**Background**

Machine shops that load two or three machine tools want one robot to serve them all. They need a six-axis industrial robot arm that travels on a floor rail. It works inside a fenced cell, among coolant splashes and swarf.

**Goals**

- Handle 10 kg at a reach of 1,101 mm.
- Travel at least 1,400 mm along the rail, at 2 m/s.
- Place parts 700 to 1,300 mm above the floor, 500 to 800 mm to either side of the rail's middle.
- Turn at least 300° about the upright axis. Main axes reach 200°/s or more, wrist axes 320°/s or more.
- Repeat within 0.05 mm at the tool with the rail standing, and within 0.1 mm along the rail.
- Hold position when power fails.

**Constraints**

- Floor space is 2.6 by 0.9 m without the arm. Total mass is at most 300 kg, for the customers' forklifts.
- Tools fit ISO 9409-1-31.5-7-M5. Four signal wires and a 4 mm air hose must reach the wrist.
- The arm's own wiring may not hang outside above the base. Customers add a corrugated hose of nominal size 36 along the outside.
- The robot plugs into our seven-axis cabinet: 400 V servo outputs for resolver motors, 24 V brake outputs and RS-485.
- The arm is sealed to IP65.
- We build 300 a year. Factory cost is to stay under €20,000, and tooling under €100,000 in all.
- We are a machinery builder with machining, gear cutting, grinding, sheet metal, welding, painting and electronics assembly. Suppliers offer castings of every kind, forgings, extrusions, mouldings, stampings and catalogue drives.

# The design

**What the load asks of each joint**

The reach is split into 25 mm from the upright axis A1 to the shoulder A2, 560 mm to the elbow A3, and √(515² + 25²) = 515.6 mm to the wrist centre. That adds up to 1,101 mm. The flange stands 90 mm further out.

The worst steady case is the arm stretched level. The payload asks 98 N × 1.165 m = 114 N m of A2. The limbs, which I estimate at 29 kg, add about 140. The size 32 reducer gives 280 N m lasting and 459 peak, so about a tenth is left. At A3 the payload asks 98 × 0.605 = 59 N m and the limbs about 32, against 135.

At A4 and A5 the payload at the flange asks 98 × 0.09 = 9 N m, against 32 and 26. A6 gives 14 N m, so the payload's centre may lie 0.14 m off its axis.

A1 carries no weight, only inertia. The payload has 10 × 1.19² = 14 kg m² and the limbs about 12. With 395 N m the arm reaches 300°/s in about 0.35 s.

**Strain wave reducers and four motor sizes**

Planetary gearboxes cost less, but 2 arcmin of play at A2 is 0.7 mm at the flange. Strain wave units have almost none, and each brings its own crossed roller output bearing.

The cost aim limits the variety of motors. A1 and A2 share a 1 kW motor, A3 has 600 W, and A4 to A6 share one of 150 W. At 6,000 rpm the ratios allow 357, 300 and 360°/s on the main axes and 360, 360 and 450°/s at the wrist. The main axes are rated lower, at 300, 225 and 330°/s.

**Wires through the middle, motors beside it**

Hollow reducers at A1 and A4 let the wiring stay inside. Their motors therefore stand beside the axis and drive through spur gears. The A1 harness has 315 mm free for ±170°, or 540° a metre, and A4 has 372 mm for ±185°. That calls for loose, fine-stranded wires and thin cables in a greased braid, not one common jacket.

At A2 the motor lies on the axis inside the arm's barrel, and the wires pass beside it. At A3 a motor on the axis would need 115 mm behind the reducer, whose flange already ends 82 mm from the middle. It would stick out to 197 mm where the covers end at 122. I put it across the root of the fork, 185 mm back, with a toothed belt.

The A5 and A6 motors lie in the wrist body. A6 is driven by a belt, a cross shaft on the A5 axis and a pair of mitre gears, so no wire crosses A5. The price is that the A6 motor must turn whenever A5 does.

**Limbs as sand castings**

The arm, carriage and riser need seventeen cast shapes. The tooling limit leaves under €6,000 for each, which buys patterns and core boxes but no die-casting dies. Milling them from solid would waste most of each block. So they are sand cast in A356 and milled at the joints.

The link arm is forked and open on both sides under its covers, for the belt and the harness. Two 7 mm webs join its front and back there. I estimate 83 MPa at the peak torques of A1, A2 and A3 together, still to be tested. Sand-cast A356-T6 endures only about 60 MPa in fatigue, so the stress of daily cycles must be worked out first, and the arm thickened if it is higher.

A one-piece column could not take the link arm in sideways with its drive fitted. Its near cheek is a separate casting, which also opens the way for boring the A2 seat. The barrel's milled faces run 1 mm from each cheek.

**Rack, not screw, for 2 m/s**

A 32 mm ball screw with 1.8 m between simple bearings whirls near 1,000 rpm. With a 40 mm lead that is 0.7 m/s. A rack has no such limit.

The 1.5 kW motor turns at 4,500 rpm through 7 to 1 and a pinion of 60 mm pitch diameter, which gives 2.02 m/s. Its 4.8 N m give 4.8 × 7 / 0.03 = 1,120 N. The gearbox slides in a slot in the carriage's shelf, and two screws set the mesh to 0.02 mm of play. The gearbox's 2 arcmin add 0.02 mm.

Peak thrust of 2,400 N acts up to 0.8 m below the centre of mass, with the arm upright. Over guide blocks 320 mm apart that is 3 kN a block, against 47 kN.

**A beam that a forklift can take**

The beam's section is about 13,600 mm², so 2,080 mm of aluminium weighs 77 kg. The same section in steel would weigh 220 kg and break the mass limit. At 300 a year, 624 m of extrusion justify a die. Guides and rack lie against milled shoulders, and two welded steel feet, 800 mm long, stand across the beam.

The riser puts the arm's foot at 675 mm and the shoulder at 1,075 mm, near the middle of the working heights. It also lifts the connector box and its plugs clear of the drag chain's moving end.

**Ending the travel**

At full speed an end stop meets 210 J from 105 kg, about 113 J from rotor and gearbox, and 2,400 N × 39 mm = 94 J from the drive: 417 J in all. Each shock absorber takes 510 J. Its 10 mm rod, 100 mm long, buckles at π²EI/(2L)² = 25 kN and carries about 11.

The strikers sit on the drive shelf, not on the carriage's ends. This brings the two stops 234 mm closer together.

**The customer's hose**

Holders stand on the base, the link arm and the forearm. The forearm's is a low one. Its furthest corner swings at √(44² + 135²) = 142 mm from A3, and the root of the fork lies at 145.

**Building and servicing it**

The rail is built first, then carriage, drive and riser. The base is closed with its A1 drive inside and bolted on. The column follows, then the link arm with its A2 drive and the near cheek, then forearm, wrist and flange. The harness goes in before the other covers close on foam gaskets.

The arm's motors sit on pilots and screws behind covers. The A1 motor's cover is under the base, so the arm must come off the riser first. The belts slide on to driven pulleys that have only one flange.

**Check against the brief**

- Payload and reach: reach met at 1,101 mm. 10 kg with its centre at the flange isn't shown yet: A2's 254 of 280 N m rests on my guess of the limbs. They must be weighed, and lightened if they ask more.
- Rail: met, 1,550 mm at 2 m/s.
- Working zone: met. The furthest corner needs 837 mm from shoulder to wrist centre, and the arm has 1,076.
- Turning range and speeds: met, 340°; 225°/s at the slowest main axis and 360°/s at the slowest wrist axis.
- Repeatability: to be tested. Rail play adds up to 0.04 mm. The A1 gears' 0.1 mm of play adds 0.1 / 29 / 80 × 1,190 = 0.05 mm, the whole allowance with the rail standing, so they must mesh closer or be preloaded.
- Holding without power: every motor has a spring-closed brake; holding torque to be tested.
- Floor space: met, about 2.32 by 0.80 m with the chain's loop.
- Mass: met by estimate, 255 kg; to be weighed.
- Tool face, inside wiring and hose holders: met, with seven M5 threads on 31.5 mm, no arm wiring outside above the base, and three holders for size 36.
- Wrist supplies: met. Lines that began at the base would end on a carriage that travels 1,550 mm. So a four-core chain cable and a 4 mm hose come through the drag chain to the base's signal socket and air inlet, and go on inside the arm.
- Cabinet: missed. Voltages and signals match, but the model's cables end open there. Their plugs and pin order have to be worked out from the cabinet's sockets.
- IP65: to be tested.
- Swarf and coolant on the rail: not shown. The blocks have wipers and the pinion a guard, but guides and rack lie open and need covers or a trial.
- Cost and tooling: not costed; quotes and shop hours must be added up. Sand castings, shared motors and catalogue drives serve them.

A weak spot that I don't accept:

- The A1 stop takes about 210 J, but the loaded, stretched arm brings about 400 J at full speed. The controller's limits come first, and struck stops must be replaced. Before release the stop and the column's nose must be made strong enough to hold that arm at full speed with the drive still pushing, and proved by a crash test. The model still has the weaker stop and nose.

Others that stay open:
- The link arm can meet the hose bracket on the base, so the controller must keep A2 above -180° there, short of its -190°, until the bracket is moved or A2's stop brought forward.
- A hose laid straight along the forearm limits A3 to about -100°. A slack loop that frees all -120° has to be worked out.
- The harness flexes tightly at A2 and needs a life test.

design.py (build123d, millimetres) builds the pieces and their assembly, and ends with product, the parts list, where each made piece names the folder of its shop programs. Its other words: bodies: what moves as one, the first standing still; joins: how the copies of a body hold; joints: a tree, each at 0 in the pose drawn; stops: copies that meet at the end of a range; loops: pins that close a linkage; couples: gears, screws, belts and cables; followers: pushed along until they touch; order: each copy with the way it comes from, and how far; show: about six seconds of the product at work; stands: false if it is held, hung or bolted down; mounted: what a wall, door or bench holds; pushed: stays until it is moved on; yearly: how many are made in a year; spec: the ratings, loads, sizes and flows of such a product; drives: what moves each axis; tools: tool points with their payload; harnesses: wires and cables with their ends, holds and runs, cut to length; tolerances: datums, sizes and fits that matter, by piece. Part 1 of 6:

FILE: design.py
"""Six-axis industrial arm, 10 kg at 1101 mm, on the carriage of a floor rail."""

import math
from collections import namedtuple
from functools import cache

from build123d import *


# ---- Axes
FOOT_Z = 675  # the arm's foot above the floor
A2_X, A2_Z = 25, 400
LINK = 560  # A2 to A3
A4_OFFSET = 25  # A3 to the A4 line
FOREARM = 515  # A3 to the wrist centre
HAND = 90  # wrist centre to the flange face
POSE = {"A1": 0, "A2": -132.5, "A3": 147, "A4": 0, "A5": 40, "A6": 0}
LIMITS = {"A1": (-170, 170), "A2": (-190, 45), "A3": (-120, 156), "A4": (-185, 185), "A5": (-120, 120), "A6": (-350, 350)}
ZEROING = {"A1": 0, "A2": -90, "A3": 90, "A4": -90, "A5": 90, "A6": 0}  # where each feeler meets its notch; A6 is gauged with A5 at 115
TRAVEL = (-670, 880)

# ---- Skins. A row is one eight-sided section with crowned facets and blended corners:
# place, half width, low, high, bevel across, bevel at low, bevel at high, crown of low and high, crown of the sides, crown of the bevels
COLUMN_ROWS = [
    (219, 105, -105, 105, 57, 47, 47, 11.5, 17.5, 3.5),
    (233, 105, -105, 105, 57, 47, 47, 11.5, 17.5, 3.5),
    (252, 106, -104, 89, 56, 42, 34, 11, 17, 3),
    (278, 110, -101, 76, 56, 33, 19, 8, 14, 2),
    (306, 116, -95, 70, 58, 26, 11, 4, 11, 1.5),
    (336, 122, -85, 84, 62, 18, 13, 3, 8, 1),
    (368, 128, -73, 100, 67, 13, 13, 2, 6, 1),
    (396, 130, -66, 105, 69, 13, 13, 2, 5, 1),
]
LINK_ROWS = [
    (0, 62, -79, 79, 4, 3, 3, 1.5, 0.5, 0.3),
    (25, 62, -75, 79, 4, 3, 3, 1.5, 0.5, 0.3),
    (50, 62, -61, 78, 6, 4, 5, 1.5, 0.5, 0.3),
    (72, 60, -43, 77, 15, 10, 10, 1.5, 0.7, 0.5),
    (100, 58, -34, 76, 24, 14, 14, 1.5, 1, 1),
    (190, 54, -28, 74, 24, 14, 14, 1.5, 1, 1),
    (280, 51, -25, 73, 22, 12, 12, 1.5, 1, 1),
    (305, 55, -26, 73, 22, 12, 12, 1.5, 1, 1),
    (330, 78, -31, 73, 22, 12, 12, 1.5, 3, 1),
    (352, 107, -36, 72, 24, 20, 20, 2, 4, 2),
    (375, 121, -40, 72, 22, 20, 20, 2.5, 2, 2),
    (420, 122, -48, 71, 18, 14, 14, 2.5, 1.5, 1),
    (520, 122, -67, 70, 18, 14, 14, 2.5, 1.5, 1),
    (560, 122, -70, 70, 18, 14, 14, 2.5, 1.5, 1),
]
ARM_ROWS = [
    (0, 62, -68, 76, 9, 6, 6, 2, 0.5, 0.5),
    (25, 62, -63, 77, 12, 6, 8, 2, 0.5, 0.5),
    (50, 61, -47, 78, 17, 8, 11, 2, 0.7, 0.7),
    (75, 58, -32, 78, 21, 11, 13, 1.5, 1, 1),
    (105, 56, -28, 78, 22, 13, 13, 1.5, 1, 1),
    (185, 53, -27, 77, 22, 14, 14, 1.5, 1.5, 1),
    (218, 52, -27, 77, 26, 24, 24, 2, 2.5, 3),
]
WRIST_ROWS = [
    (213, 52, -52, 52, 26, 22, 22, 2, 2.5, 3),
    (250, 53, -53, 53, 25, 17, 17, 2, 2.5, 2),
    (326, 54, -53, 53, 25, 15, 15, 2, 2.5, 1.5),
    (348, 69, -52, 52, 36, 15, 15, 2, 2.5, 3),
    (395, 70, -50, 50, 16, 14, 14, 2, 1.5, 1),
    (490, 70, -45, 45, 14, 12, 12, 1.5, 1, 1),
    (515, 70, -45, 45, 14, 12, 12, 1.5, 1, 1),
]
SWING_ROWS = [
    (0, 40, -41, 41, 5, 4, 4, 1.5, 0.5, 0.5),
    (30, 40, -41, 41, 7, 6, 6, 1.5, 0.5, 0.5),
    (63, 40, -41, 41, 16, 16, 16, 1.5, 0.7, 2),
]
NECK_ROWS = [  # the base's neck and the connector box
    (-195, 79, 20, 203, 15, 55, 7, 2, 0.5, 0.3),
    (-145, 86, 16, 206, 19, 60, 8, 2, 0.5, 0.3),
    (-45, 79, 16, 206, 27, 70, 8, 2, 0.5, 0.3),
]
BLEND = 4  # how far a corner's blend runs into each facet
DRAFT = 1.5

STOCK = 2  # left on cast faces that are machined
SEAM, FLAT_GASKET, SHOULDER_GASKET = 0.8, 1, 3  # the gaps that hold gaskets: long covers, flat joints, shoulder covers as cast
FOAM = 1.5  # a foam gasket's free thickness, in gaps: it is squeezed by a third
LIMITER = (4, 8, FLAT_GASKET)  # DIN 988 shim rings in a flat gasket's holes take the screws' force

# ---- Standard parts
PITCH = {3: 0.5, 4: 0.7, 5: 0.8, 6: 1, 8: 1.25, 10: 1.5, 12: 1.75}
CLEAR = {3: 3.4, 4: 4.5, 5: 5.5, 6: 6.6, 8: 9, 10: 11, 12: 13.5}
CAP_HEAD = {3: (5.5, 2.5), 4: (7, 3), 5: (8.5, 4), 6: (10, 5), 8: (13, 6), 10: (16, 8)}  # ISO 4762: head, key
BUTTON_HEAD = {3: (5.7, 1.65, 2), 4: (7.6, 2.2, 2.5), 5: (9.5, 2.75, 3)}  # ISO 7380: head, height, key
SUNK_HEAD = {8: (17.92, 5)}  # ISO 10642: head, key
HEX_HEAD = {10: (16, 6.4), 12: (18, 7.5)}  # ISO 4017: across flats, height
WASHER = {10: (10.5, 20, 2), 12: (13, 24, 2.5)}  # ISO 7089
KEY = {8: (2, 0.8), 14: (5, 2), 16: (5, 2), 22: (6, 2.5), 25: (2, 0.8), 45: (4, 1.5)}  # DIN 6885 by shaft, smaller on the two hollow ones: width, height over the shaft
NUT = {4: (7, 3.2), 6: (10, 5.2)}  # ISO 4032: across flats, height
GEAR_PLAY = 0.02  # of a keyed gear on its bought shaft, filled by retaining compound
SHAFT_STEP, MOTOR_SHOULDER = 3, 3  # a shaft's shoulder is so much thicker than its end; a motor's stands so far from its flange
CIRCLIP = {22: (21, 1.2, 4.2, 2.8), 25: (23.9, 1.2, 4.4, 3), 45: (42.5, 1.75, 6.7, 4.7)}  # DIN 471 by shaft: groove, thickness, lug, back
O_RING, O_RING_ROOM = 1.5, 1.2  # cord, free and squeezed
FEELER, LONG_FEELER, GAUGE_THREAD, GAUGE_LUG_D = 12, 23, 7, 26  # zeroing cartridges, from the seat; the gauge pushes a feeler up to 8 further
NOTCH, CAST_NOTCH = (4, 1.15), (8, 2.3)  # the cone of 120 degrees that a feeler finds, deeper in a face that stays as cast: diameter, depth
LUG_T = 0.8  # a ring terminal
PLUG = (8, 1, 8)  # DIN 906: thread, pitch, length
CAST_ROOM = 2.5  # between a drive and a wall that stays as cast

# ---- Drives, to catalogue sizes
Motor = namedtuple("Motor", "side flange pilot circle screw stator brake_d brake cap_d cap shaft_d shaft")
RAIL_MOTOR = Motor(130, 12, 110, 145, 8, 125, 122, 45, 112, 30, 22, 50)
LARGE_MOTOR = Motor(80, 8, 70, 90, 5, 70, 72, 30, 56, 20, 16, 34)
ELBOW_MOTOR = Motor(60, 7, 50, 70, 4, 70, 56, 27, 44, 18, 14, 30)
WRIST_MOTOR = Motor(40, 5, 30, 46, 3, 52, 37, 22, 26, 16, 8, 20)
PILOT_H, SOCKET_H, SOCKET_Y = 2.5, 3, 6
# Lengths of a strain wave unit count from the back of its flange.
Reducer = namedtuple("Reducer", "d flange circle screws screw rear_d rear front_d front out_d out out_circle out_screws out_screw shaft_d shaft bore shoulder")
A1_UNIT = Reducer(147, 11, 132, 12, 5, 115, 32, 115, 24, 97, 27, 72, 12, 5, 45, 54, 36, 36)
A2_UNIT = Reducer(138, 12, 125, 12, 6, 90, 5, 113, 54, 80, 57, 55, 8, 10, 40, 7, 16, 5)
A3_UNIT = Reducer(107, 10, 96, 8, 5, 76, 3, 86, 39, 64, 42, 42, 8, 8, 14, 20, 0, 4)
A4_UNIT = Reducer(84, 7, 74, 8, 3, 62, 27, 62, 20, 52, 23, 42, 8, 4, 25, 43, 19, 32)
A5_UNIT = Reducer(70, 5, 63, 8, 3, 56, 2.2, 56, 24.5, 42, 27.5, 24, 6, 4, 8, 11.5, 0, 2.5)
A6_UNIT = Reducer(73, 6, 66, 8, 3, 56, 16, 59, 13, 54, 17, 47, 6, 3, 8, 50, 0, 39)
OUTPUT_PINS = {A5_UNIT: (4, 5, [(-15, 0), (15, 0)]), A6_UNIT: (3, 4, [(A6_UNIT.out_circle / 2, 0)])}  # diameter, depth on each side of the joint, places
SPRING_PINS = {3: (0.6, 0.4), 4: (0.8, 0.5)}  # ISO 8752, by diameter: wall, slot as fitted. The pilot centres each output, and these pins give to suit it
PIN_POSITION = 0.02  # the diameter of the zone for a dowel hole's axis
WIDE_CUPS = {A5_UNIT: 50.8}  # a flat size 20 set: its circular spline is the 70 flange itself, and its short flexspline is wider than the output
A2_HUB_END, A2_HUB_FLOOR, A2_CAP, SHAFT_THREAD = 24, 4, (16, 4), (5, 14)  # a screw in the motor shaft's DIN 332 centre thread holds the wave generator, behind a cap
Gears = namedtuple("Gears", "module wheel pinion width hub screw backlash")  # backlash: of the module, off each tooth
A1_GEARS, A4_GEARS, RAIL_GEARS = Gears(1, 58, 46, 12, 32, (4, 8), 0.05), Gears(0.8, 40, 20, 8, 13.5, (3, 3), 0.05), Gears(2, 265, 30, 22, 0, (), 0.005)
PINION_LEAD = 0.5  # a motor's pinion stands so far ahead of its wheel, clear of the circlip
A1_MOTOR_OFF, A4_MOTOR_OFF = (g.module * (g.wheel + g.pinion) / 2 for g in (A1_GEARS, A4_GEARS))
Belt = namedtuple("Belt", "pitch teeth width depth groove cord back hub long_hub bore screw")
ELBOW_BELT, WRIST_BELT = Belt(5, 24, 9, 2.1, 3.2, 0.57, 1.7, 0.5, 11.5, 14, (4, 8)), Belt(3, 20, 6, 1.2, 1.9, 0.38, 1.2, 0.5, 7, 8, (3, 3))  # HTD 5M and 3M
A3_SPAN, A3_BELT_ANGLE, A5_SPAN, A6_SPAN = 185, 5, 111, 153
MITRE_TEETH, MITRE_FACE, MITRE_HUB = 24, 5, (14, 9, 21)  # module 1; hub diameter, front and back from the apex
MITRE_SCREW, MITRE_SCREW_Z, MITRE_BACKLASH = (3, 3), 18, 0.05
A2_BEARING, FORK_BEARING, SHAFT_BEARING = (120, 136, 8), (50, 65, 7), (8, 19, 6)
JOURNAL_FIT, PILOT_PLAY, RING_FLOAT = 0.01, 0.05, 0.5  # at A2 and A3 the inner ring is pressed on a k5 journal, and the outer ring can slide so far each way in its H7 seat
A3_BUSH, A4_BUSH = (38, 42, 24, 54, 2), (16, 18, 4)  # plastic liners of the cable ways: bore, outside, length, flange
TUBE_SEALS, TUBE_SEAL_Z = {"A1": (33, 45, 7), "A4": (18, 24, 3)}, 5  # in the floors of the gear cases
SEALS = {"A1": (115, 130, 6), "A2": (113, 128, 7), "A3": (86, 100, 7), "A4": (62, 74, 6), "A5": (56, 66, 5)}

# ---- Rail, from the floor and the carriage's middle
BEAM_X, BEAM_L, BEAM_Z, GUIDE_Z, LEDGE_Z, TROUGH_Z, BEAM_FLANGE = 110, 2080, 160, 295, 271, 265, 18
GUIDE_Y, GUIDE_W, GUIDE_H, GUIDE_PITCH, GUIDE_SEAT, GUIDE_SHOULDER, GUIDE_CAP = 130, 28, 26, 80, 14, 4, (14, 3.5)
BLOCK_X, BLOCK_L, BLOCK_W, BLOCK_H, BLOCK_HOLES = 160, 120, 60, 45, (60, 40)
FEET_X, FEET_Y, FOOT_L, FOOT_W, FOOT_FLANGE, FOOT_WEB = 830, 20, 800, 160, 12, 8
FLOOR_ANCHORS = (100, 500)  # M12
ANCHOR_X, ANCHOR_Y, EYE_X, EYE_Z, WEB_Y = 860, 167, 588, 215, 146
RACK_Y, RACK_SIDE, RACK_SCREW_Y, RACK_SEAT, RACK_PITCH = 156, 24, 8, 17, math.pi * RAIL_GEARS.module
DRIVE_X, DRIVE_Z, DRIVE_Y, SHELF_Z, GEARBOX_BOLTS, GEARBOX_FLANGE = -20, 395, 40, 328, (96, 46), 12
GEARBOX_SPIGOT, GEARBOX_FOOT, GEARBOX_SHAFT = 60, (116, 68), 22
MESH_BAR, MESH_BAR_SCREWS, MESH_SCREWS, MESH_TRAVEL = (140, 10, 25), 124, 80, 0.5
PINION_Y = RACK_Y + RACK_SIDE + RAIL_GEARS.module * (RAIL_GEARS.pinion / 2 - 1)
PINION_Z, RACK_X = LEDGE_Z + 5, DRIVE_X + 17 * RACK_PITCH
GUARD_Z, GUARD_SEAT, GUARD_SCREWS = LEDGE_Z - 5, 24, [(-42, 9), (42, 9)]
RAIL_PLUGS, RAIL_PLUG_Y = [(72, 420), (72, 382)], -128
CARRIAGE_L, CARRIAGE_W, SKIRT_Z, PAD_Z, DECK_Z, PAD_SEAT_Z = 430, 344, 312, 368, 486, 356
FLANK_X, FLANK_PANEL, FLANK_PANEL_UP = (211, 148), (120, 34, 1.5), 36
SHELF_X, SHELF_Y, SHELF_RIB, SILL_X, RAIL_GAUGE = (-110, 90), (146, 250), 12, 88, (60, 153)
STOP_L, STOP_W, STOP_H, STOP_Y, STOP_FOOT, STOP_SEAT, STOP_SCREWS, STOP_PIN = 140, 42, 70, 195, (80, 30), 19, (18, 66), 42
BUFFER, BUFFER_ROD, BUFFER_THREAD, BUFFER_LOCK = (33, 130), (10, 100), 40, -18
BUFFER_Z, OVERRUN = 319, 39  # the striker's horn meets the end stop 1 short of the buffer's stroke
STRIKER_T, STRIKER_PLATE, STRIKER_HORN, STRIKER_SCREWS = 15, 8, 12, (20, 40)
CHAIN_PITCH, CHAIN_W, CHAIN_H, CHAIN_PLATE, CHAIN_PIN, CHAIN_TURN = 46, 150, 40, 10, 12, 20
CHAIN_LOWER, CHAIN_UPPER, CHAIN_END_X, CHAIN_END_SCREWS = 12, 8, -270, [(36, -45), (36, 45)]
CHAIN_BEND = (-3, 27)  # between a link's stops
COMB_X, COMB_Z, COMB_TEETH = 55, -8, (-50, -25, 0, 25, 50, 38, 62)  # teeth for cable ties at both ends
CHAIN_Z = TROUGH_Z + CHAIN_H / 2 + 0.5
CHAIN_RISE = CHAIN_PITCH / math.tan(math.radians(CHAIN_TURN / 2))
CHAIN_START_X = CHAIN_END_X + (CHAIN_LOWER - CHAIN_UPPER) * CHAIN_PITCH
TOWER_X, TOWER_T, TOWER_TOP = -183, 4, CHAIN_Z + CHAIN_RISE - CHAIN_H / 2 - 0.5
RISER_D, RISER_WALL, RISER_FLANGE = 190, 8, 16

# ---- Base, from the foot
FOOT, FOOT_T, FOOT_BOLTS, FOOT_PINS, FOOT_EDGE = 208, 18, 170, [(-68, -94), (68, 94)], 103.3
DIAMOND_PIN = (4, 10, 5.97, 1, 4.4, 0.02)  # the second pin of each pair: shank, length of shank and of head, head over its lands, land, head's narrow way, shank's oversize
DRUM_D, BASE_WALL, DRUM_MOUTH, BASE_H, A1_SEAT, BASE_DECK = 206, 7, 184, 223, 210, 14
DECK_TROUGH_Z, DECK_DRAIN = A1_SEAT - 6, 5  # water that gets in under the column leaves on the far side
BOTTOM_Z, BOTTOM_T, BOTTOM_SCREWS = 7, 3, 143
BOX_X, BOX_BACK, BOX_WALL, BOX_SEAT = -145, -195, 5, -187
BOX_SCREWS = [(-64, 186), (64, 186), (-54, 33), (54, 33)]
MOTOR_SOCKET, MOTOR_SOCKET_SCREWS = (-40, 112), (32, 90)
DATA_SOCKET, GAUGE_SOCKET, USER_SOCKET, AIR_INLET, EARTH_STUD = (45, 146), (14, 146), (14, 176), (40, 176), (-28, 40)
BOARD_AT, BOARD, BOARD_HOLES, BOARD_POST = (26, 86), (68, 86, 1.6), (58, 76), 8
A1_PAD_Z, A1_STOP_X, A1_STOP, A1_STOP_FOOT, A1_STOP_SCREWS, A1_STOP_PAD = 216, -120, (22, 10, 38), (56, 8), [(0, -17.5), (0, 17.5)], (21, 16, 5)
A1_STOP_Z, A1_STOP_ROOT, A1_GAUGE_Z, FOOT_EARTH, BASE_EARTH, BASE_EARTH_X = 202, 3, 229, (64, -96), (-14, 36), -137
A1_CASE_H, A1_CASE_SCREWS, A1_SPIGOT = 38, [(-36, -30), (-36, 30), (6, -46), (6, 46)], 64
A1_FILL_Z, A1_DRAIN_Z = 30, 8.5
A1_POST, POST, POST_EYE, POST_STUD = (-6, 27), (10, 70), (5, 60), (6, 12)  # across flats and length; the eye and its place; the stud and its depth
RING_D, RING_BORE, RING_T, RING_RISE, RING_SEAT = 84, 42, 18, 45, 10
BASE_RING_X, BASE_RING_Z, BRACKET_T, BRACKET_SCREWS = -134, 305, 4, [(-118, -35), (-118, 35)]

# ---- Column, from the foot
COLUMN_Z, COLUMN_FLOOR, COLUMN_WALL, CHEEK_Y, CHEEK_Z, CHEEK_FLANGE_Y, A2_WEB_Y = 224, 249, 10, 61, 240, 74, 113
SADDLE = [(-135, 283), (0, 312), (45, 312), (66, 300), (135, 240)]
SADDLE_CAP, SADDLE_CAP_Z, CHEEK_FACE_Z, A2_GAUGE = (90, 6), 295, 330, (75, 130)  # the gauge: radius and angle about A2
CHEEK_WINDOW = (-30, 16, 260, 297, 10)
CHEEK_SCREWS, CHEEK_PINS, CHEEK_JACKS = [(-46, 262), (-41, 279), (38, 262), (26, 273)], [(-52, 288), (26, 296)], [(-39, 294), (38, 285)]
SHOULDER_COVER = [(-64, 246, 16), (53, 246, 16), (53, 314, 80), (87, 376, 90), (87, 462, 61), (-30, 462, 66), (-64, 342, 220)]
SHOULDER_SCREWS = [(36, 447, 124), (-47, 297, 105), (32, 289, 101)]  # x, z and the head's seat
SHOULDER_PAD, SHOULDER_SEAM, COVER_WALL, CLAMP_RING_T = 5, 1.6, 3.5, 3
A1_NOSE = [(80, 24, 251), (103, 12.5, 242), (109, 8.5, 240), (122, 7, 234)]  # x, half width, top
STOP_PAD, GROMMET, GROMMET_FREE, GROMMET_AT, COLUMN_EARTH = (16, 40, 5), (34, 12, 12), 36.5, (-7, 278.5), (6, 307)

# ---- Link arm, from A2: x toward A3, z toward its back
LINK_WALL, LINK_COVER_WALL, BARREL_Y, A2_SEAT_Y, A2_MOTOR_Y, JOURNAL_Y = 7, 4.5, 60, 47, 33, 62.5
BARREL_FACE_D = 210  # the barrel's faces are milled as far out as its cast flanks could reach the column's cheeks
FORK_X, FORK_Y, FORK_SEAT_Y = 415, 63, 72
LINK_WEB_X, LINK_WEB_Y = (250, 340), (-12, 24)  # the ends of the two webs, and the near face of each
LINK_PARTING = [(290, 62), (291, 36), (305, 36), (364, 100), (700, 100)]
LINK_SCREWS = [(298, -8, 47, 270), (298, 56, 47, 90), (427, -37, 116, 270), (432, 58, 116, 90), (561, -58, 116, 270), (569, 57, 116, 80), (618, -5, 116, 355)]  # x, z, seat, way to the wall
BRIDGE_SCREW, BRIDGE_Y = (356, 18, 104), 87
BRIDGE_SPACER = (4.3, 8, 12)  # bore, outside, length: it takes that screw's force across the sloping joint
STRAP_X, STRAP_Y, STRAP_W, STRAP_T, STRAP_Z, STRAP_LEG, STRAP_SCREWS = 497, 130, 24, 3, (-68, 74), 26, [-46, 52]
A3_MOTOR_AT = (LINK - A3_SPAN * math.cos(math.radians(A3_BELT_ANGLE)), A3_SPAN * math.sin(math.radians(A3_BELT_ANGLE)))
A3_PLATE_T, A3_PLATE_SCREWS, A3_PULLEY_Y = 5, 77, 86
A3_STOP_R, A3_PIN, A3_PIN_IN = 49, (12, 28), 6  # the pin stands so far in its track
A3_BUFFER, A3_OVERRUN, A3_GAUGE = (14, 6), 16, (78, 286)
TRUNNION_SCREWS, TRUNNION_PILOT, TRUNNION_D, TRUNNION_FLANGE = 74, 66, 81, 4
SHOULDER_TIE, LINK_TIE, BRIDGE_TIE, CLAMP_HOLE = (-55, -25, 2), (120, -32, 25), (371, -75, 30), (332, 41)
LINK_EARTH, LINK_EARTH_Y = (445, -10), -77

# ---- Arm housing, from A3; wrist body, from the A4 line
ARM_WALL, ARM_Y, A3_WEB_Y, ARM_END, A4_SEAT = 7, 60.5, 31, 215, 204
CAP_X, CAP_Y, CAP_WALL, CAP_SEAT, CAP_SCREWS = -32, 30, 4.5, -37, [(-22, 61), (22, 61), (-22, -52), (22, -52)]
CAP_SEAM, CAP_TAPER = 0.3, 0.8  # between the rear cap's milled sides and their slot, and the draft of those sides as cast
ARM_RING_X, ARM_RING_Z, ARM_RING_BOSS = 35, 79, 60  # the forearm's ring stands low and close to A3, so that it passes through the link arm's fork
LOW_RING_D, LOW_RING_H, LOW_RING_RISE, LOW_RING_SEAT = 64, 56, 29, 5
ARM_TIE, ARM_EARTH, ARM_EARTH_X, WRIST_EARTH = (8, 0, 51), (-17, -36), -20, (331, 8)
A4_CASE_H, A4_CASE_SCREWS, A4_SPIGOT, A4_WAY = 25, [(-19, -17), (-19, 17), (-26, 0)], 40, (-1.5, 0)
A4_LUG, A4_LUG_X, A4_LUG_HALF = (42.5, 48), 205, 10  # the wrist's stop lug: radii, end, half angle
A4_STOP_R, A4_TRACK, A4_SLIDER, A4_TRAIL = 45.5, (7, 6), (7, 6.8, 17.5), 27  # the slider: half angle, width, height; it trails so many degrees each way
A4_GAUGE_X, A4_GAUGE_Y = 208.5, 61
WRIST_X, WRIST_FLOOR, WRIST_WALL, GAP_X, GAP_Y, A5_SEAT_Y = 216, 235, 4, 434, 40, 46
GAP_WALL, SIDE_WALL_Y, SIDE_WINDOWS = 7, (25, 30), [(254, 324, -27, 27, 20), (338, 427, -23, 23, 4)]
PLUG_WINDOW = (378, 427, -60, 0, 4)  # on the near side, for the A5 motor's leads
WRIST_PARTING = [(200, 40), (232, 40), (248, 33), (384, 33), (396, 54), (600, 54)]
WRIST_SCREWS = [(225, 35, 44, 90), (225, -35, 44, 270), (298, 44, 38, 90), (298, -44, 38, 270), (376, 41, 38, 90), (355, 40, 59, 90), (355, -40, 59, 270),
                (418, 40, 59, 90), (418, -40, 59, 270), (486, 37, 59, 90), (486, -37, 59, 270), (554, 0, 58, 0)]
WRIST_HEAD_D, WRIST_HEAD_WALL = 7, 2.5  # the covers' counterbores, and the metal round and under them
PORT_X, PORT_Z, PORT_Y, OVAL, OVAL_SCREWS = 297, 54, 6.5, (22, 46, 2), 34
SOCKET_SINK, SOCKET_TAIL, SOCKET_PINS = 3.5, 12, [(1.25, 1.25), (-1.25, 1.25), (-1.25, -1.25), (1.25, -1.25)]
MOUNT_Y, MOUNT_H, MOUNT_T, MOUNT_SCREWS, WRIST_PULLEY_Y = 32, 16, 4, 57, 53.5
WRIST_CAP, GAUGE_X, GAUGE_Z, A5_GAUGE, WRIST_TIE = (52, 5), 428, -56.5, (55, 254), (304, 0, -13)
A5_STOP_R, A5_PIN, A5_PIN_IN = 38, (6, 20), 5
A1_COLLAR, A4_COLLAR, COLLAR_T = 42, 24, 2  # an O-ring seals a cable tube's collar, and presses it on the reducer's output
TUBE_SEATS = {"A1": 34, "A4": 18}

# ---- Swing housing and flange, from the wrist centre
SWING_Y, A5_WEB_Y, NOSE_D, NOSE_X, A6_SEAT = 39, 18.5, 77.5, 75.5, 60
NOSE_FLANGE, NOSE_BORE, NOSE_SCREWS, SIDE_HOLE, SWING_PLUG = 3, 73.5, 86, (53, 0), (20, 0)
CARTRIDGE_D, CARTRIDGE_Y, CARTRIDGE_SCREWS = 35, (21, 48), 42
CROSS_SEAL, CROSS_SEAL_Y = (8, 16, 7), 35  # between the cross shaft's bearings, it keeps the gear grease off the A6 belt
DISC_COLLAR = (62, 73.5)
DISC_D, DISC_X, DISC_T, TOOL_PILOT, TOOL_BORE, TOOL_CIRCLE = 80, 76, 7, 40, 20, 31.5  # ISO 9409-1-31.5-7-M5


# ---------------------------------------------------------------- Plain features
# A side is an axis with its sign, such as "-Y". A point on it names the other two axes in the order x, y, z.

ON_FLOOR = (Align.CENTER, Align.CENTER, Align.MIN)
HANGING = (Align.CENTER, Align.CENTER, Align.MAX)
Cut = namedtuple("Cut", "kind note side top floor points d other")


def spot(side, level, point=(0, 0)):
    place = list(point[:2])
    place.insert("XYZ".index(side[-1]), level)
    return Vector(*place)


def sign(side):
    return -1 if side[0] == "-" else 1


def y_side(hand):
    return "+Y" if hand > 0 else "-Y"


def seat(side, level, point=(0, 0), x_dir=None):
    """A place whose z looks out of that side."""
    return Location(Plane(spot(side, level, point), x_dir or spot(side, 0, (1, 0)), spot(side, sign(side))))


def polar(r, angle, centre=(0, 0)):
    return centre[0] + r * math.cos(math.radians(angle)), centre[1] + r * math.sin(math.radians(angle))


def bolt_circle(d, count, centre=(0, 0)):
    return [polar(d / 2, (k + 0.5) * 360 / count, centre) for k in range(count)]


def four(a, b, centre=(0, 0)):
    return [(centre[0] + i * a / 2, centre[1] + j * b / 2) for i, j in ((-1, -1), (1, -1), (1, 1), (-1, 1))]


def oblong(u0, u1, v0, v1, r=0):
    return [(u0, v0, r), (u1, v0, r), (u1, v1, r), (u0, v1, r)]


def outline(corners, side="Z", level=0):
    """A face through corners (u, v) or (u, v, radius)."""
    points, turns = [spot(side, level, c) for c in corners], []
    for k, corner in enumerate(corners):
        p, r = points[k], corner[2] if len(corner) > 2 else 0
        a, b = (points[k - 1] - p).normalized(), (points[(k + 1) % len(points)] - p).normalized()
        half = math.acos(max(-1, a.dot(b))) / 2
        turns.append([p + a * (r / math.tan(half)), p + (a + b).normalized() * (r / math.sin(half) - r), p + b * (r / math.tan(half))] if r else [p])
    edges = []
    for turn, following in zip(turns, turns[1:] + turns[:1]):
        if len(turn) == 3:
            edges.append(Edge.make_three_point_arc(*turn))
        if (following[0] - turn[-1]).length > 1e-6:
            edges.append(Edge.make_line(turn[-1], following[0]))
    return Face(Wire(edges))


def shrunk(corners, by):
    """An anticlockwise outline moved inward."""
    points, out = [Vector(*c[:2]) for c in corners], []
    for k, corner in enumerate(corners):
        a, b = (points[k] - points[k - 1]).normalized(), (points[(k + 1) % len(points)] - points[k]).normalized()
        p = points[k] + Vector(-a.Y - b.Y, a.X + b.X) * (by / (1 + a.dot(b)))
        out.append((p.X, p.Y, corner[2] - math.copysign(1, a.cross(b).Z) * by))
    return out


def prism(axis, corners, a, b):
    return Solid.extrude(outline(corners, axis, a), spot(axis, b - a))


def block(x0, x1, y0, y1, z0, z1):
    return prism("Z", oblong(x0, x1, y0, y1), z0, z1)


def rod(axis, centre, d, a, b):
    return Solid.make_cylinder(d / 2, abs(b - a), Plane(spot(axis, min(a, b), centre), z_dir=spot(axis, 1)))


def boss(axis, centre, d, root, tip):
    """A drafted round boss, d across at its tip."""
    high = abs(tip - root)
    return Solid.make_cone(d / 2 + high * math.tan(math.radians(DRAFT)), d / 2, high, Plane(spot(axis, root, centre), z_dir=spot(axis, tip - root)))


def tapered(axis, *levels):
    """A ruled loft through (level, corners)."""
    return Solid.make_loft([outline(corners, axis, level).outer_wire() for level, corners in levels], ruled=True)


def lug(point, toward, d, y0, y1, reach=18):
    """A screw boss along y, with its rib to the wall."""
    ends = [polar(-d / 2, toward, point), polar(reach, toward, point)]
    return prism("Y", [(*polar(d / 2, toward + turn, ends[k]), r) for k, turn, r in ((0, 90, d / 2), (0, -90, d / 2), (1, -90, 0), (1, 90, 0))], y0, y1)


def tie_bow(at, along, to_wall):
    """A bar on two legs, closed on the wall, so that a cable tie cannot leave it"""
    bow = prism("Z", oblong(-18, 18, 0, 38, 6), -4, 4) - prism("Z", oblong(-11, 11, 6, 48, 3), -4, 4)
    return Location(Plane(at, along, Vector(along).cross(Vector(to_wall)))) * bow


def faced(note, side, top, floor, corners):
    return Cut("face", note, side, top, floor, corners, 0, 0)


def pocket(note, side, top, floor, corners, root=0):
    return Cut("pocket", note, side, top, floor, corners, 0, root)


def trimmed(note, side, top, floor, corners):
    return Cut("trim", note, side, top, floor, corners, 0, 0)


def bored(note, side, top, floor, centre, d, cored=0):
    return Cut("bore", note, side, top, floor, [centre], d, cored)


def recessed(note, side, top, floor, centre, d, cored=0):
    return Cut("recess", note, side, top, floor, [centre], d, cored)


def spigot(note, side, top, floor, centre, d, cleared):
    return Cut("spigot", note, side, top, floor, [centre], d, cleared)


def drilled(note, side, top, floor, points, d):
    return Cut("drill", note, side, top, floor, points, d, 0)


def sunk(note, side, top, floor, points, d):
    return Cut("sink", note, side, top, floor, points, d, 0)


def countersunk(note, side, top, points, d):
    return Cut("cone", note, side, top, top - sign(side) * d / 2, points, d, 0)


def reamed(note, side, top, floor, points, d):
    return Cut("ream", note, side, top, floor, points, d, 0)


def tapped(note, side, top, floor, points, d, pitch=0):
    return Cut("tap", note, side, top, floor, points, d, pitch or PITCH[d])


def grooved(note, side, top, floor, centre, width, r, start, end):
    return Cut("groove", note, side, top, floor, [centre], width, (r, start, end))


def notched(side, top, centre, size=NOTCH):
    return Cut("notch", "Zeroing notch", side, top, top - sign(side) * size[1], [centre], size[0], 0)


def gauge_cuts(side, top, level, through, centre):
    """The seat of a zeroing cartridge, its thread, and the way of its feeler."""
    end = level - sign(side) * (GAUGE_THREAD + 1)
    return [sunk("Seat of the gauge cartridge", side, top, level, [centre], 14), tapped("Gauge cartridge", side, level, end, [centre], 6), drilled("Feeler", side, end, through, [centre], 5)]


def earth_cuts(side, level, centre, d=16):
    """A bare seat for ring terminals, and its thread"""
    return [sunk("Seat of the earth lugs", side, level + sign(side) * (STOCK + 1), level, [centre], d), tapped("Earth screw", side, level, level - sign(side) * 8.5, [centre], 4)]


def stepped(note, side, top, line, low, high):
    """A stepped face through a line (x, y), from z low to high."""
    return Cut("steps", note, side, top, top, line, 0, (low, high))


def removed(cut):
    """The solids that a machined feature takes away."""
    kind, _, side, top, floor, points, d, other = cut
    if kind == "pocket" and other:
        room = prism(side, points, top, floor)
        return [room.fillet(other, room.faces().sort_by(Axis((0, 0, 0), spot(side, sign(side))))[0].edges())]
    if kind == "trim":
        return [prism(side, shrunk(points, -3 * STOCK), top, floor) - prism(side, points, top, floor)]
    if kind in ("face", "pocket"):
        return [prism(side, points, top, floor)]
    if kind == "steps":
        return [prism("Z", [*points, (points[-1][0], top), (points[0][0], top)], *other)]
    if kind == "spigot":
        return [rod(side, points[0], other, top, floor) - rod(side, points[0], d, top, floor)]
    if kind == "groove":
        r, start, end = other
        at = lambda radius, angle, centre=points[0]: spot(side, top, polar(radius, angle, centre))
        arcs = [[at(r + way * d / 2, a) for a in (start, (start + end) / 2, end)] for way in (1, -1)]
        arcs += [[at(r + d / 2, a), at(d / 2, a + turn, polar(r, a, points[0])), at(r - d / 2, a)] for a, turn in ((start, -90), (end, 90))]
        return [Solid.extrude(Face(Wire([Edge.make_three_point_arc(*arcs[k]) for k in (0, 3, 1, 2)])), spot(side, floor - top))]
    if kind in ("tap", "ream"):
        core, further = (d - other, 2 * other) if kind == "tap" else (d - 0.2, 1)
        return [rod(side, p, d, top, floor) + rod(side, p, core, floor, floor - sign(side) * further) for p in points]
    if kind in ("notch", "cone"):
        return [rod(side, p, d, top, top + sign(side)) + Solid.make_cone(d / 2, 0, abs(top - floor), Plane(spot(side, top, p), z_dir=spot(side, -sign(side)))) for p in points]
    if kind == "bore":
        mouth = Solid.make_cone(d / 2 + 0.5, d / 2, 0.5, Plane(spot(side, top, points[0]), z_dir=spot(side, -sign(side))))
        return [rod(side, points[0], d, top, floor) + mouth]
    return [rod(side, p, d, top, floor) for p in points]


def machine(cuts):
    """Takes the features off the part that is being built."""
    add([solid for cut in cuts for solid in removed(cut)], mode=Mode.SUBTRACT)


def lathe_side(steps, way, edge):
    """(r, z) along the outside (way 1) or the bore (-1) of steps (d, from z, to z), with both ends chamfered."""
    points = [(d / 2, z) for d, a, b in steps for z in (a, b)]
    (r0, z0), (r1, z1) = points[0], points[-1]
    return [(r0 - way * edge, z0), (r0, z0 + edge), *points[1:-1], (r1, z1 - edge), (r1 - way * edge, z1)]


def turned(outside, inside=(), edge=0.5):
    """The half section of a round piece about z."""
    bore = lathe_side(inside, -1, edge) if inside else [(0, outside[0][1]), (0, outside[-1][2])]
    return outline(lathe_side(outside, 1, edge) + bore[::-1], "Y")


def flange_holes(unit, centre=(0, 0)):
    return bolt_circle(unit.circle, unit.screws, centre)


def output_holes(unit, centre=(0, 0)):
    return bolt_circle(unit.out_circle, unit.out_screws, centre)


def joint_line(parting, hand, gap=0):
    """A cover's parting line (x, y) on that hand, moved outward by gap."""
    line = [(x, y, 0) for x, y in parting] + [(parting[-1][0], 200, 0), (parting[0][0], 200, 0)]
    return [(x, hand * y) for x, y, _ in shrunk(line, gap)[:-2]]


def beyond(parting, hand, gap=0):
    """All that lies outside that line."""
    line = joint_line(parting, hand, gap)
    return prism("Z", [*line, (line[-1][0], hand * 200), (line[0][0], hand * 200)], -120, 120)


def parting_y(parting, x):
    return next(y0 + (y1 - y0) * (x - x0) / (x1 - x0) for (x0, y0), (x1, y1) in zip(parting, parting[1:]) if x0 <= x <= x1)


def stepped_gasket(parting, skin, room, screws, screw):
    """Foam as free, on the far hand. Steel eyes moulded into it take the screws' force; they are drawn as part of it"""
    swell = SEAM * (FOAM - 1) / 2
    with BuildPart() as gasket:
        add((beyond(parting, 1, -swell) - beyond(parting, 1, SEAM + swell)) & skin)
        add(room, mode=Mode.SUBTRACT)
        for s in screws:
            y = parting_y(parting, s[0])
            add([rod("Y", s, CLEAR[screw], y, y + SEAM), rod("Y", s, screw + 2.5, y - 1, y), rod("Y", s, screw + 2.5, y + SEAM, y + 2)], mode=Mode.SUBTRACT)
    return gasket.part


# ---------------------------------------------------------------- Sculpted bodies

def quarter(half, high, across, up, crown, side, bulge):
    """Bezier spans of a quarter section, from the parting round to the middle of the side."""
    top, flank = Vector(half - across, high - crown), Vector(half - side, high - up)
    out = Vector(top.Y - flank.Y, flank.X - top.X).normalized()
    lean = min(top.X / 2 * math.tan(math.radians(1.2)), crown / 2)
    facets = [(Vector(0, high), Vector(top.X / 2, high - lean), top), (top, (top + flank) / 2 + out * 2 * bulge, flank), (flank, Vector(half, flank.Y / 2), Vector(half, 0))]
    spans = []
    for k, (a, b, c) in enumerate(facets):
        trim = BLEND / ((c - a).length + 2.5 * BLEND)
        s, t = trim * (k > 0), 1 - trim * (k < 2)
        span = [a * (1 - u) * (1 - v) + b * (u + v - 2 * u * v) + c * u * v for u, v in ((s, s), (s, t), (t, t))]
        if spans:
            before, last = spans[-1][-2:]
            reach = (span[0] - last).length / 3
            spans.append([last, last + (last - before).normalized() * reach, span[0] + (span[0] - span[1]).normalized() * reach, span[0]])
        spans.append(span)
    return spans


def half_section(row, way):
    """The edges of a row's high (1) or low (-1) half."""
    x, half, low, high, across, at_low, at_high, *crowns = row
    mid = (low + at_low + high - at_high) / 2
    spans = quarter(half, high - mid if way > 0 else mid - low, across, at_high if way > 0 else at_low, *crowns)
    runs = [(-way, span[::-1]) for span in spans[::-1]] + [(way, span) for span in spans]
    return [Edge.make_bezier(*[(x, hand * p.X, mid + way * p.Y) for p in span]) for hand, span in runs]


def even(rows, level):
    """Rows at even steps, on curves through the given ones that never overshoot; level: the ends that run out parallel."""
    steps = [math.hypot(b[0] - a[0], max(abs(v - u) for u, v in zip(a[1:4], b[1:4]))) for a, b in zip(rows, rows[1:])]
    rates = [[(v - u) / h for u, v in zip(a, b)] for a, b, h in zip(rows, rows[1:], steps)]
    first, last = ([1] + [0] * 9 if flat else rate for flat, rate in zip(level, (rates[0], rates[-1])))
    slopes = [first, *([2 * p * q / (p + q) if p * q > 0 else 0 for p, q in zip(a, b)] for a, b in zip(rates, rates[1:])), last]
    out, count = [], min(max(round(sum(steps) / 8), 6), 6 * len(steps), 50)
    for i in range(count):
        s, k = i * sum(steps) / (count - 1), 0
        while k < len(steps) - 1 and s > steps[k]:
            s, k = s - steps[k], k + 1
        t, h = s / steps[k], steps[k]
        out.append([(1 + 2 * t) * (1 - t) ** 2 * a + t * (1 - t) ** 2 * h * p + t * t * (3 - 2 * t) * b + t * t * (t - 1) * h * q
                    for a, b, p, q in zip(rows[k], rows[k + 1], slopes[k], slopes[k + 1])])
    return out


def inset(rows, wall):
    """The rows of the room that a wall leaves."""
    out = []
    for k, (x, half, low, high, across, at_low, at_high, *crowns) in enumerate(rows):
        a, b = rows[max(k - 1, 0)], rows[min(k + 1, len(rows) - 1)]
        steep = [wall * math.hypot(1, (b[i] - a[i]) / (b[0] - a[0]) * (0 < k < len(rows) - 1)) for i in (1, 2, 3)]
        slant = math.atan2((at_low + at_high) / 2, across)
        less = [wall * (1 - math.tan(t / 2)) for t in (slant, math.pi / 2 - slant, math.pi / 2 - slant)]
        bevels = [max(v - d, 0.7 * v) for v, d in zip((across, at_low, at_high), less)]
        out.append((x, half - steep[0], low + steep[1], high - steep[2], *bevels, *(c * (1 - wall / half) for c in crowns)))
    return out


def body(rows, wall=0, round_ends=(False, False), at=Plane.XY):
    """A smooth solid along X through the rows, or the room inside its wall. A round end is its last section turned about Y."""
    rows = even(inset(rows, wall), round_ends)
    solid = Solid.make_loft([Wire(half_section(r, 1) + half_section(r, -1)) for r in rows])
    faces = list(solid.faces())
    for row, way, is_round in zip((rows[0], rows[-1]), (-1, 1), round_ends):
        if is_round:
            faces = [f for f in faces if len(f.edges()) == 4 or abs(f.center().X - row[0]) > 0.01]
    for row, way, is_round in zip((rows[0], rows[-1]), (-1, 1), round_ends):
        if is_round:
            axis = Axis((row[0], 0, (row[2] + row[3]) / 2), (0, way, 0))
            faces += [Face.revolve(edge, 180, axis) for edge in half_section(row, 1)]
    return Solid(Shell(faces)).fix().transform_shape(at.reverse_transform)


UPRIGHT = Plane((0, 0, 0), x_dir=(0, 0, 1), z_dir=(1, 0, 0))  # rows that rise along z, low and high along x


@cache
def column_skin(wall=0):
    return body(COLUMN_ROWS, wall, (False, True), UPRIGHT)


@cache
def link_skin(wall=0):
    return body(LINK_ROWS, wall, (True, True))


@cache
def arm_skin(wall=0):
    return body(ARM_ROWS, wall, (True, False))


@cache
def wrist_skin(wall=0):
    return body(WRIST_ROWS, wall, (False, True))


@cache
def neck_skin(wall=0):
    return body(NECK_ROWS, wall)


# ---------------------------------------------------------------- Standard parts

def hexagon(flats, centre=(0, 0)):
    return [polar(flats / math.sqrt(3), 60 * k, centre) for k in range(6)]

def cap_screw(d, length):
    head, key = CAP_HEAD[d]
    with BuildPart() as screw:
        revolve(turned([(d, -length, 0), (head, 0, d)], edge=d / 10), Axis.Z)
        extrude(outline(hexagon(key), "Z", d / 2), d, dir=(0, 0, 1), mode=Mode.SUBTRACT)
    return screw.part


def button_screw(d, length):
    head, high, key = BUTTON_HEAD[d]
    with BuildPart() as screw:
        revolve(outline([(0, -length), (d / 2, -length), (d / 2, 0), (head / 2, 0), (head / 2, high / 5), (0.3 * head, high, high), (0, high)], "Y"), Axis.Z)
        extrude(outline(hexagon(key), "Z", high / 3), d, dir=(0, 0, 1), mode=Mode.SUBTRACT)
    return screw.part


def countersunk_screw(d, length):
    head, key = SUNK_HEAD[d]
    with BuildPart() as screw:
        revolve(outline([(0, -length), (d / 2, -length), (d / 2, (d - head) / 2), (head / 2, 0), (0, 0)], "Y"), Axis.Z)
        extrude(outline(hexagon(key), "Z", -0.4 * d), d, dir=(0, 0, 1), mode=Mode.SUBTRACT)
    return screw.part


def set_screw(d, length):
    with BuildPart() as screw:
        revolve(turned([(d, -length, 0)], edge=d / 10), Axis.Z)
        extrude(outline(hexagon(d / 2), "Z", -0.4 * length), length, dir=(0, 0, 1), mode=Mode.SUBTRACT)
    return screw.part


def hex_bolt(d, length):
    with BuildPart() as bolt:
        Cylinder(d / 2, length, align=HANGING)
        extrude(outline(hexagon(HEX_HEAD[d][0])), HEX_HEAD[d][1])
    return bolt.part


def ring(bore, d, high):
    with BuildPart() as part:
        Cylinder(d / 2, high, align=ON_FLOOR)
        Hole(bore / 2)
    return part.part


def washer(d):
    return ring(*WASHER[d])


def nut(d):
    with BuildPart() as part:
        extrude(outline(hexagon(NUT[d][0])), NUT[d][1])
        Hole(d / 2)
    return part.part


def circlip(shaft):
    """It hangs below the hub's face, z = 0."""
    groove, thick, ear, back = CIRCLIP[shaft]
    r = groove / 2
    with BuildPart() as clip:
        with BuildSketch():
            with Locations((0, 0.2 * back)):
                Circle(r + 0.8 * back)
            Rectangle(3 * ear, r + ear, align=(Align.CENTER, Align.MAX))
            Circle(r + ear, mode=Mode.INTERSECT)
            Circle(r, mode=Mode.SUBTRACT)
            Rectangle(ear, 2 * r, align=(Align.CENTER, Align.MAX), mode=Mode.SUBTRACT)
            with Locations(*[(way * ear, -math.sqrt((r + ear / 2) ** 2 - ear ** 2)) for way in (-1, 1)]):
                Circle(1, mode=Mode.SUBTRACT)
        extrude(amount=-thick)
    return clip.part


def o_ring(bore):
    with BuildPart() as cord:
        Torus((bore + O_RING) / 2, O_RING / 2)
    return cord.part


def make_earth_stud():
    with BuildPart() as pin:
        revolve(turned([(4, -16, 0), (9, 0, 1.2)], edge=0.3), Axis.Z)
        extrude(outline(hexagon(7)), 4)
    return pin.part


def dowel(d, length):
    return round_piece([(d, 0, length)], edge=d / 10)


def spring_pin(d, length):
    wall, slot = SPRING_PINS[d]
    with BuildPart() as pin:
        revolve(turned([(d, 0, length)], edge=wall / 2), Axis.Z)
        Hole(d / 2 - wall)
        with Locations((0, d / 2, length / 2)):
            Box(slot, d, length, mode=Mode.SUBTRACT)
    return pin.part


def make_diamond_pin():
    """Its head stands on the joint face, and is relieved along x, toward the round dowel, so that its two lands only set the angle"""
    shank, length, head, land, narrow, oversize = DIAMOND_PIN
    crest = math.sqrt(head ** 2 - land ** 2) / 2
    relief = [(narrow / 2, 0), (land / 2, crest), (land / 2, shank), (shank, shank), (shank, -shank), (land / 2, -shank), (land / 2, -crest)]
    with BuildPart() as pin:
        revolve(turned([(shank + oversize, -length, 0), (head, 0, length)], edge=shank / 10), Axis.Z)
        with PolarLocations(0, 2):
            add(prism("Z", relief, 0, length), mode=Mode.SUBTRACT)
    return pin.part


def round_piece(outside, inside=(), edge=0.5):
    with BuildPart() as part:
        revolve(turned(outside, inside, edge), Axis.Z)
    return part.part


def plastic_bush(bore, d, length, flange_d=0, flange=0):
    return round_piece([(d, -length, 0)] + [(flange_d, 0, flange)] * (flange > 0), [(bore, -length, flange)], (d - bore) / 6)


def standoff(d, flats, length):
    with BuildPart() as post:
        extrude(outline(hexagon(flats)), length)
        Cylinder(d / 2, 5, align=HANGING)
        with Locations((0, 0, length)):
            Hole(d / 2, 6)
    return post.part


def bearing_ring(size, outer):
    """A ring of a sealed ball bearing; balls, cage and seals count to the outer one."""
    bore, d, wide = size
    land, shield = bore + 0.27 * (d - bore), d - 0.25 * (d - bore)
    with BuildPart() as part:
        revolve(turned([(d if outer else land, 0, wide)], [(shield if outer else bore, 0, wide)], 0.3), Axis.Z)
        if outer:
            revolve(outline(oblong(land / 2 + 0.05, shield / 2, 0.5, wide - 0.5), "Y"), Axis.Z)
    return part.part


def lip_seal(bore, d, wide):
    r, rim = bore / 2, d / 2
    with BuildPart() as seal:
        revolve(outline([(r + 1.2, 0), (rim, 0), (rim, wide), (rim - 1.5, wide), (rim - 1.5, 1.5), (r + 2.2, 1.5), (r + 1.8, wide - 0.5), (r + 0.8, wide - 0.5), (r, 0.7 * wide)], "Y"), Axis.Z)
    return seal.part


def tube_seal(bore, d, wide):
    """A lip seal of low section; its open side looks to +z."""
    r, rim, wall = bore / 2, d / 2, (d - bore) / 8
    with BuildPart() as seal:
        revolve(outline([(r + wall, 0), (rim, 0), (rim, wide), (rim - wall, wide), (rim - wall, wall), (r + 2 * wall, wall), (r + 1.5 * wall, 0.9 * wide), (r + wall / 2, 0.9 * wide), (r, 0.7 * wide)], "Y"), Axis.Z)
    return seal.part


def sealing_cap(d, high):
    with BuildPart() as cap:
        Cylinder(d / 2, high, align=ON_FLOOR)
        Cylinder(d / 2 - 2, high - 2, align=ON_FLOOR, mode=Mode.SUBTRACT)
    return cap.part


def key_of(shaft, z0, z1, play=0):
    wide, high = KEY[shaft]
    return block(0, shaft / 2 + high + play, -wide / 2, wide / 2, z0, z1)


def keyed_bore(shaft, z0, z1):
    return rod("Z", (0, 0), shaft, z0, z1) + key_of(shaft, z0, z1, 0.2)


def circlip_groove(shaft, hub_face):
    groove, thick, *_ = CIRCLIP[shaft]
    return rod("Z", (0, 0), shaft + 1, hub_face - thick - 0.1, hub_face) - rod("Z", (0, 0), groove, hub_face - thick - 0.1, hub_face)


def set_screw_cut(size, shaft, hub_d, z):
    """The thread of a hub's set screw, opposite its key."""
    return tapped("Set screw", "-X", -hub_d / 2, 1.5 - shaft / 2, [(0, z)], size[0])


def make_parallel_key():  # DIN 6885 A
    with BuildPart() as key:
        extrude(outline(oblong(-4, 4, -1, 1, 1)), 2)
    return key.part


# ---------------------------------------------------------------- Servomotors: the flange's face is z = 0, the shaft points to +z, the sockets to +x

def motor_back(motor):
    return -motor.stator - motor.brake - motor.cap


def screw_ways(motor):
    """The corners are fluted from the flange to the back, for a straight key."""
    r = CAP_HEAD[motor.screw][0] / 2 + 1
    return [prism("Z", oblong(x - math.copysign(r, x), 2 * x, y - math.copysign(r, y), 2 * y, r), motor_back(motor), -motor.flange) for x, y in bolt_circle(motor.circle, 4)]


def motor_stator(motor):
    half = motor.side / 2
    with BuildPart() as case:
        extrude(outline(oblong(-half, half, -half, half, half / 4)), -motor.stator)
        Cylinder(motor.pilot / 2, PILOT_H, align=ON_FLOOR)
        add([*screw_ways(motor), *(rod("Z", p, CLEAR[motor.screw], -motor.flange, 0) for p in bolt_circle(motor.circle, 4))], mode=Mode.SUBTRACT)
        add([rod("Z", (0, 0), half + 1, 6 - motor.stator, -motor.flange - 4), rod("Z", (0, 0), motor.shaft_d + SHAFT_STEP + 0.1, -motor.flange - 4, PILOT_H)], mode=Mode.SUBTRACT)
        Hole(motor.shaft_d / 2 + 0.05)
    return case.part


def motor_rotor(motor):
    with BuildPart() as rotor:
        revolve(turned([(motor.shaft_d, motor_back(motor) + 5, 7 - motor.stator), (motor.side / 2, 7 - motor.stator, -motor.flange - 5),
                        (motor.shaft_d + SHAFT_STEP, -motor.flange - 5, MOTOR_SHOULDER), (motor.shaft_d, MOTOR_SHOULDER, motor.shaft)]), Axis.Z)
        add(key_of(motor.shaft_d, 0.5 * motor.shaft, motor.shaft - 1))
        if motor is LARGE_MOTOR:
            add(rod("Z", (0, 0), SHAFT_THREAD[0], motor.shaft - SHAFT_THREAD[1], motor.shaft), mode=Mode.SUBTRACT)
    return rotor.part


def motor_tail(motor, d, z0, z1):
    """The rail motor is square to its end; the others are round behind the stator."""
    return prism("Z", oblong(-d / 2, d / 2, -d / 2, d / 2, 4), z0, z1) - screw_ways(motor) if motor is RAIL_MOTOR else rod("Z", (0, 0), d, z0, z1)


def motor_brake(motor):
    with BuildPart() as brake:
        add(motor_tail(motor, motor.brake_d, -motor.stator - motor.brake, -motor.stator))
        add(rod("Z", (0, 0), motor.shaft_d + 1, motor_back(motor), 0), mode=Mode.SUBTRACT)
        if motor is RAIL_MOTOR:
            mouth = RAIL_PLUG_Y - DRIVE_Y
            for x, z in RAIL_PLUGS:  # angled M23 sockets
                at = (x - DRIVE_X, DRIVE_Z - z)
                add([rod("X", (at[1], mouth + 22), 24, 55, at[0]), rod("Z", at, 27, mouth, mouth + 37), rod("Z", at, 23, mouth - 10, mouth)])
    return brake.part


def motor_resolver(motor):
    back = motor_back(motor)
    with BuildPart() as cap:
        add(motor_tail(motor, motor.cap_d, back, back + motor.cap))
        chamfer(cap.faces().sort_by(Axis.Z)[0].edges(), 1)
        if motor is RAIL_MOTOR:
            revolve(turned([(40, back - 16, back - 9), (38, back - 9, back - 8), (40, back - 8, back + 2)], edge=2), Axis.Z)  # with the seam of the shaft's cap
            top = -motor.side / 2
            add(prism("Y", oblong(-38, 38, back + 2, back + motor.cap, 3), top, 1 - motor.cap_d / 2))  # terminal box
            for x in (-29, 29):  # its lid's screws
                add([rod("Y", (x, back + 11), 9, top, top + 2) - rod("Y", (x, back + 11), 7, top, top + 2), prism("Y", hexagon(3, (x, back + 11)), top, top + 2)], mode=Mode.SUBTRACT)
        else:
            add(block(0, motor.cap_d / 2 + SOCKET_H, -2 * SOCKET_Y, 2 * SOCKET_Y, back + 2, back + motor.cap - 2))
        add(rod("Z", (0, 0), motor.shaft_d + 1, back + 4, 0), mode=Mode.SUBTRACT)
    return cap.part


# ---------------------------------------------------------------- Strain wave units: the flange's back is z = 0, the output looks to +z

def cup_ends(unit):
    return min(2 - unit.rear, 2), unit.out - 1.5 * unit.out_screw - 3


def cup_d(unit):
    return WIDE_CUPS.get(unit, unit.out_d - 1)


def reducer_housing(unit, spigot_d=0, rear_screws=(), screw=0):
    with BuildPart() as housing:
        revolve(turned([(unit.rear_d, -unit.rear, 0), (unit.d, 0, unit.flange), (unit.front_d, unit.flange, unit.front)],
                       [(unit.shaft_d + SHAFT_STEP + 0.1, -unit.rear, cup_ends(unit)[0]), (unit.out_d + 0.1, cup_ends(unit)[0], unit.front)], 0.3), Axis.Z)
        with Locations(*flange_holes(unit)):
            Hole(CLEAR[unit.screw] / 2)
        if unit in WIDE_CUPS:
            add(rod("Z", (0, 0), cup_d(unit) + 0.7, cup_ends(unit)[0], cup_ends(unit)[1] + 0.5), mode=Mode.SUBTRACT)
        if spigot_d:
            revolve(outline(oblong(spigot_d / 2 - 3, spigot_d / 2, -unit.rear - 2, -unit.rear), "Y"), Axis.Z)
            for p in rear_screws:
                add(rod("Z", p, screw + 2, -unit.rear, 9 - unit.rear))
                add(rod("Z", p, screw, -unit.rear, 8 - unit.rear), mode=Mode.SUBTRACT)
    return housing.part


def mesh_z(unit):
    """Where the flexspline's teeth begin."""
    return cup_ends(unit)[0] + (8 if unit.rear > 20 else 1)


def reducer_output(unit):
    disc = cup_ends(unit)[1]
    with BuildPart() as output:
        revolve(turned([(cup_d(unit), mesh_z(unit), disc), (unit.out_d, disc, unit.out)], edge=0.3), Axis.Z)
        add(rod("Z", (0, 0), cup_d(unit) - 2, mesh_z(unit), disc - (unit in WIDE_CUPS)), mode=Mode.SUBTRACT)
        with Locations(*[(x, y, unit.out) for x, y in output_holes(unit)]):
            Hole(unit.out_screw / 2, 1.5 * unit.out_screw + 2)
        if unit in OUTPUT_PINS:
            d, deep, pins = OUTPUT_PINS[unit]
            with Locations(*[(x, y, unit.out) for x, y in pins]):
                Hole(d / 2, deep + 1)
        if unit.shaft > unit.rear + 10 and unit.bore:
            Hole(unit.bore / 2)
        if unit is A2_UNIT:
            Hole(A2_CAP[0] / 2)
    return output.part


def reducer_input(unit, wheel=0):
    """A gear wheel of that width sits between the shaft's shoulder and a circlip."""
    low, hub_end = mesh_z(unit), -unit.shoulder - wheel if wheel else -unit.shaft
    with BuildPart() as shaft:
        revolve(turned([(unit.shaft_d, -unit.shaft, -unit.shoulder), (unit.shaft_d + SHAFT_STEP, -unit.shoulder, low), (cup_d(unit) - 2.2, low, low + unit.out_d / 6)], edge=0.3), Axis.Z)
        if unit is A2_UNIT:
            Cylinder(unit.shaft_d / 2, A2_HUB_END, align=ON_FLOOR)
            add(keyed_bore(unit.bore, -unit.shaft, A2_HUB_END - A2_HUB_FLOOR), mode=Mode.SUBTRACT)
            Hole(CLEAR[SHAFT_THREAD[0]] / 2)
        else:
            add(key_of(unit.shaft_d, hub_end + 0.5, -unit.shoulder - 0.5))
        if wheel:
            add(circlip_groove(unit.shaft_d, hub_end), mode=Mode.SUBTRACT)
            Hole(unit.bore / 2)
    return shaft.part


# ---------------------------------------------------------------- Teeth

def flank(module, teeth, backlash, steps=5):
    """(radius, half angle) up an involute tooth of 20 degrees."""
    pitch, pressure = module * teeth / 2, math.radians(20)
    base, root, tip = pitch * math.cos(pressure), pitch - 1.25 * module, pitch + module
    involute = lambda r: math.tan(a := math.acos(min(1, base / r))) - a
    half = (math.pi / 2 - backlash) / teeth + involute(pitch)
    return [(r, math.degrees(half - involute(r))) for r in (root + (tip - root) * k / steps for k in range(steps + 1))]
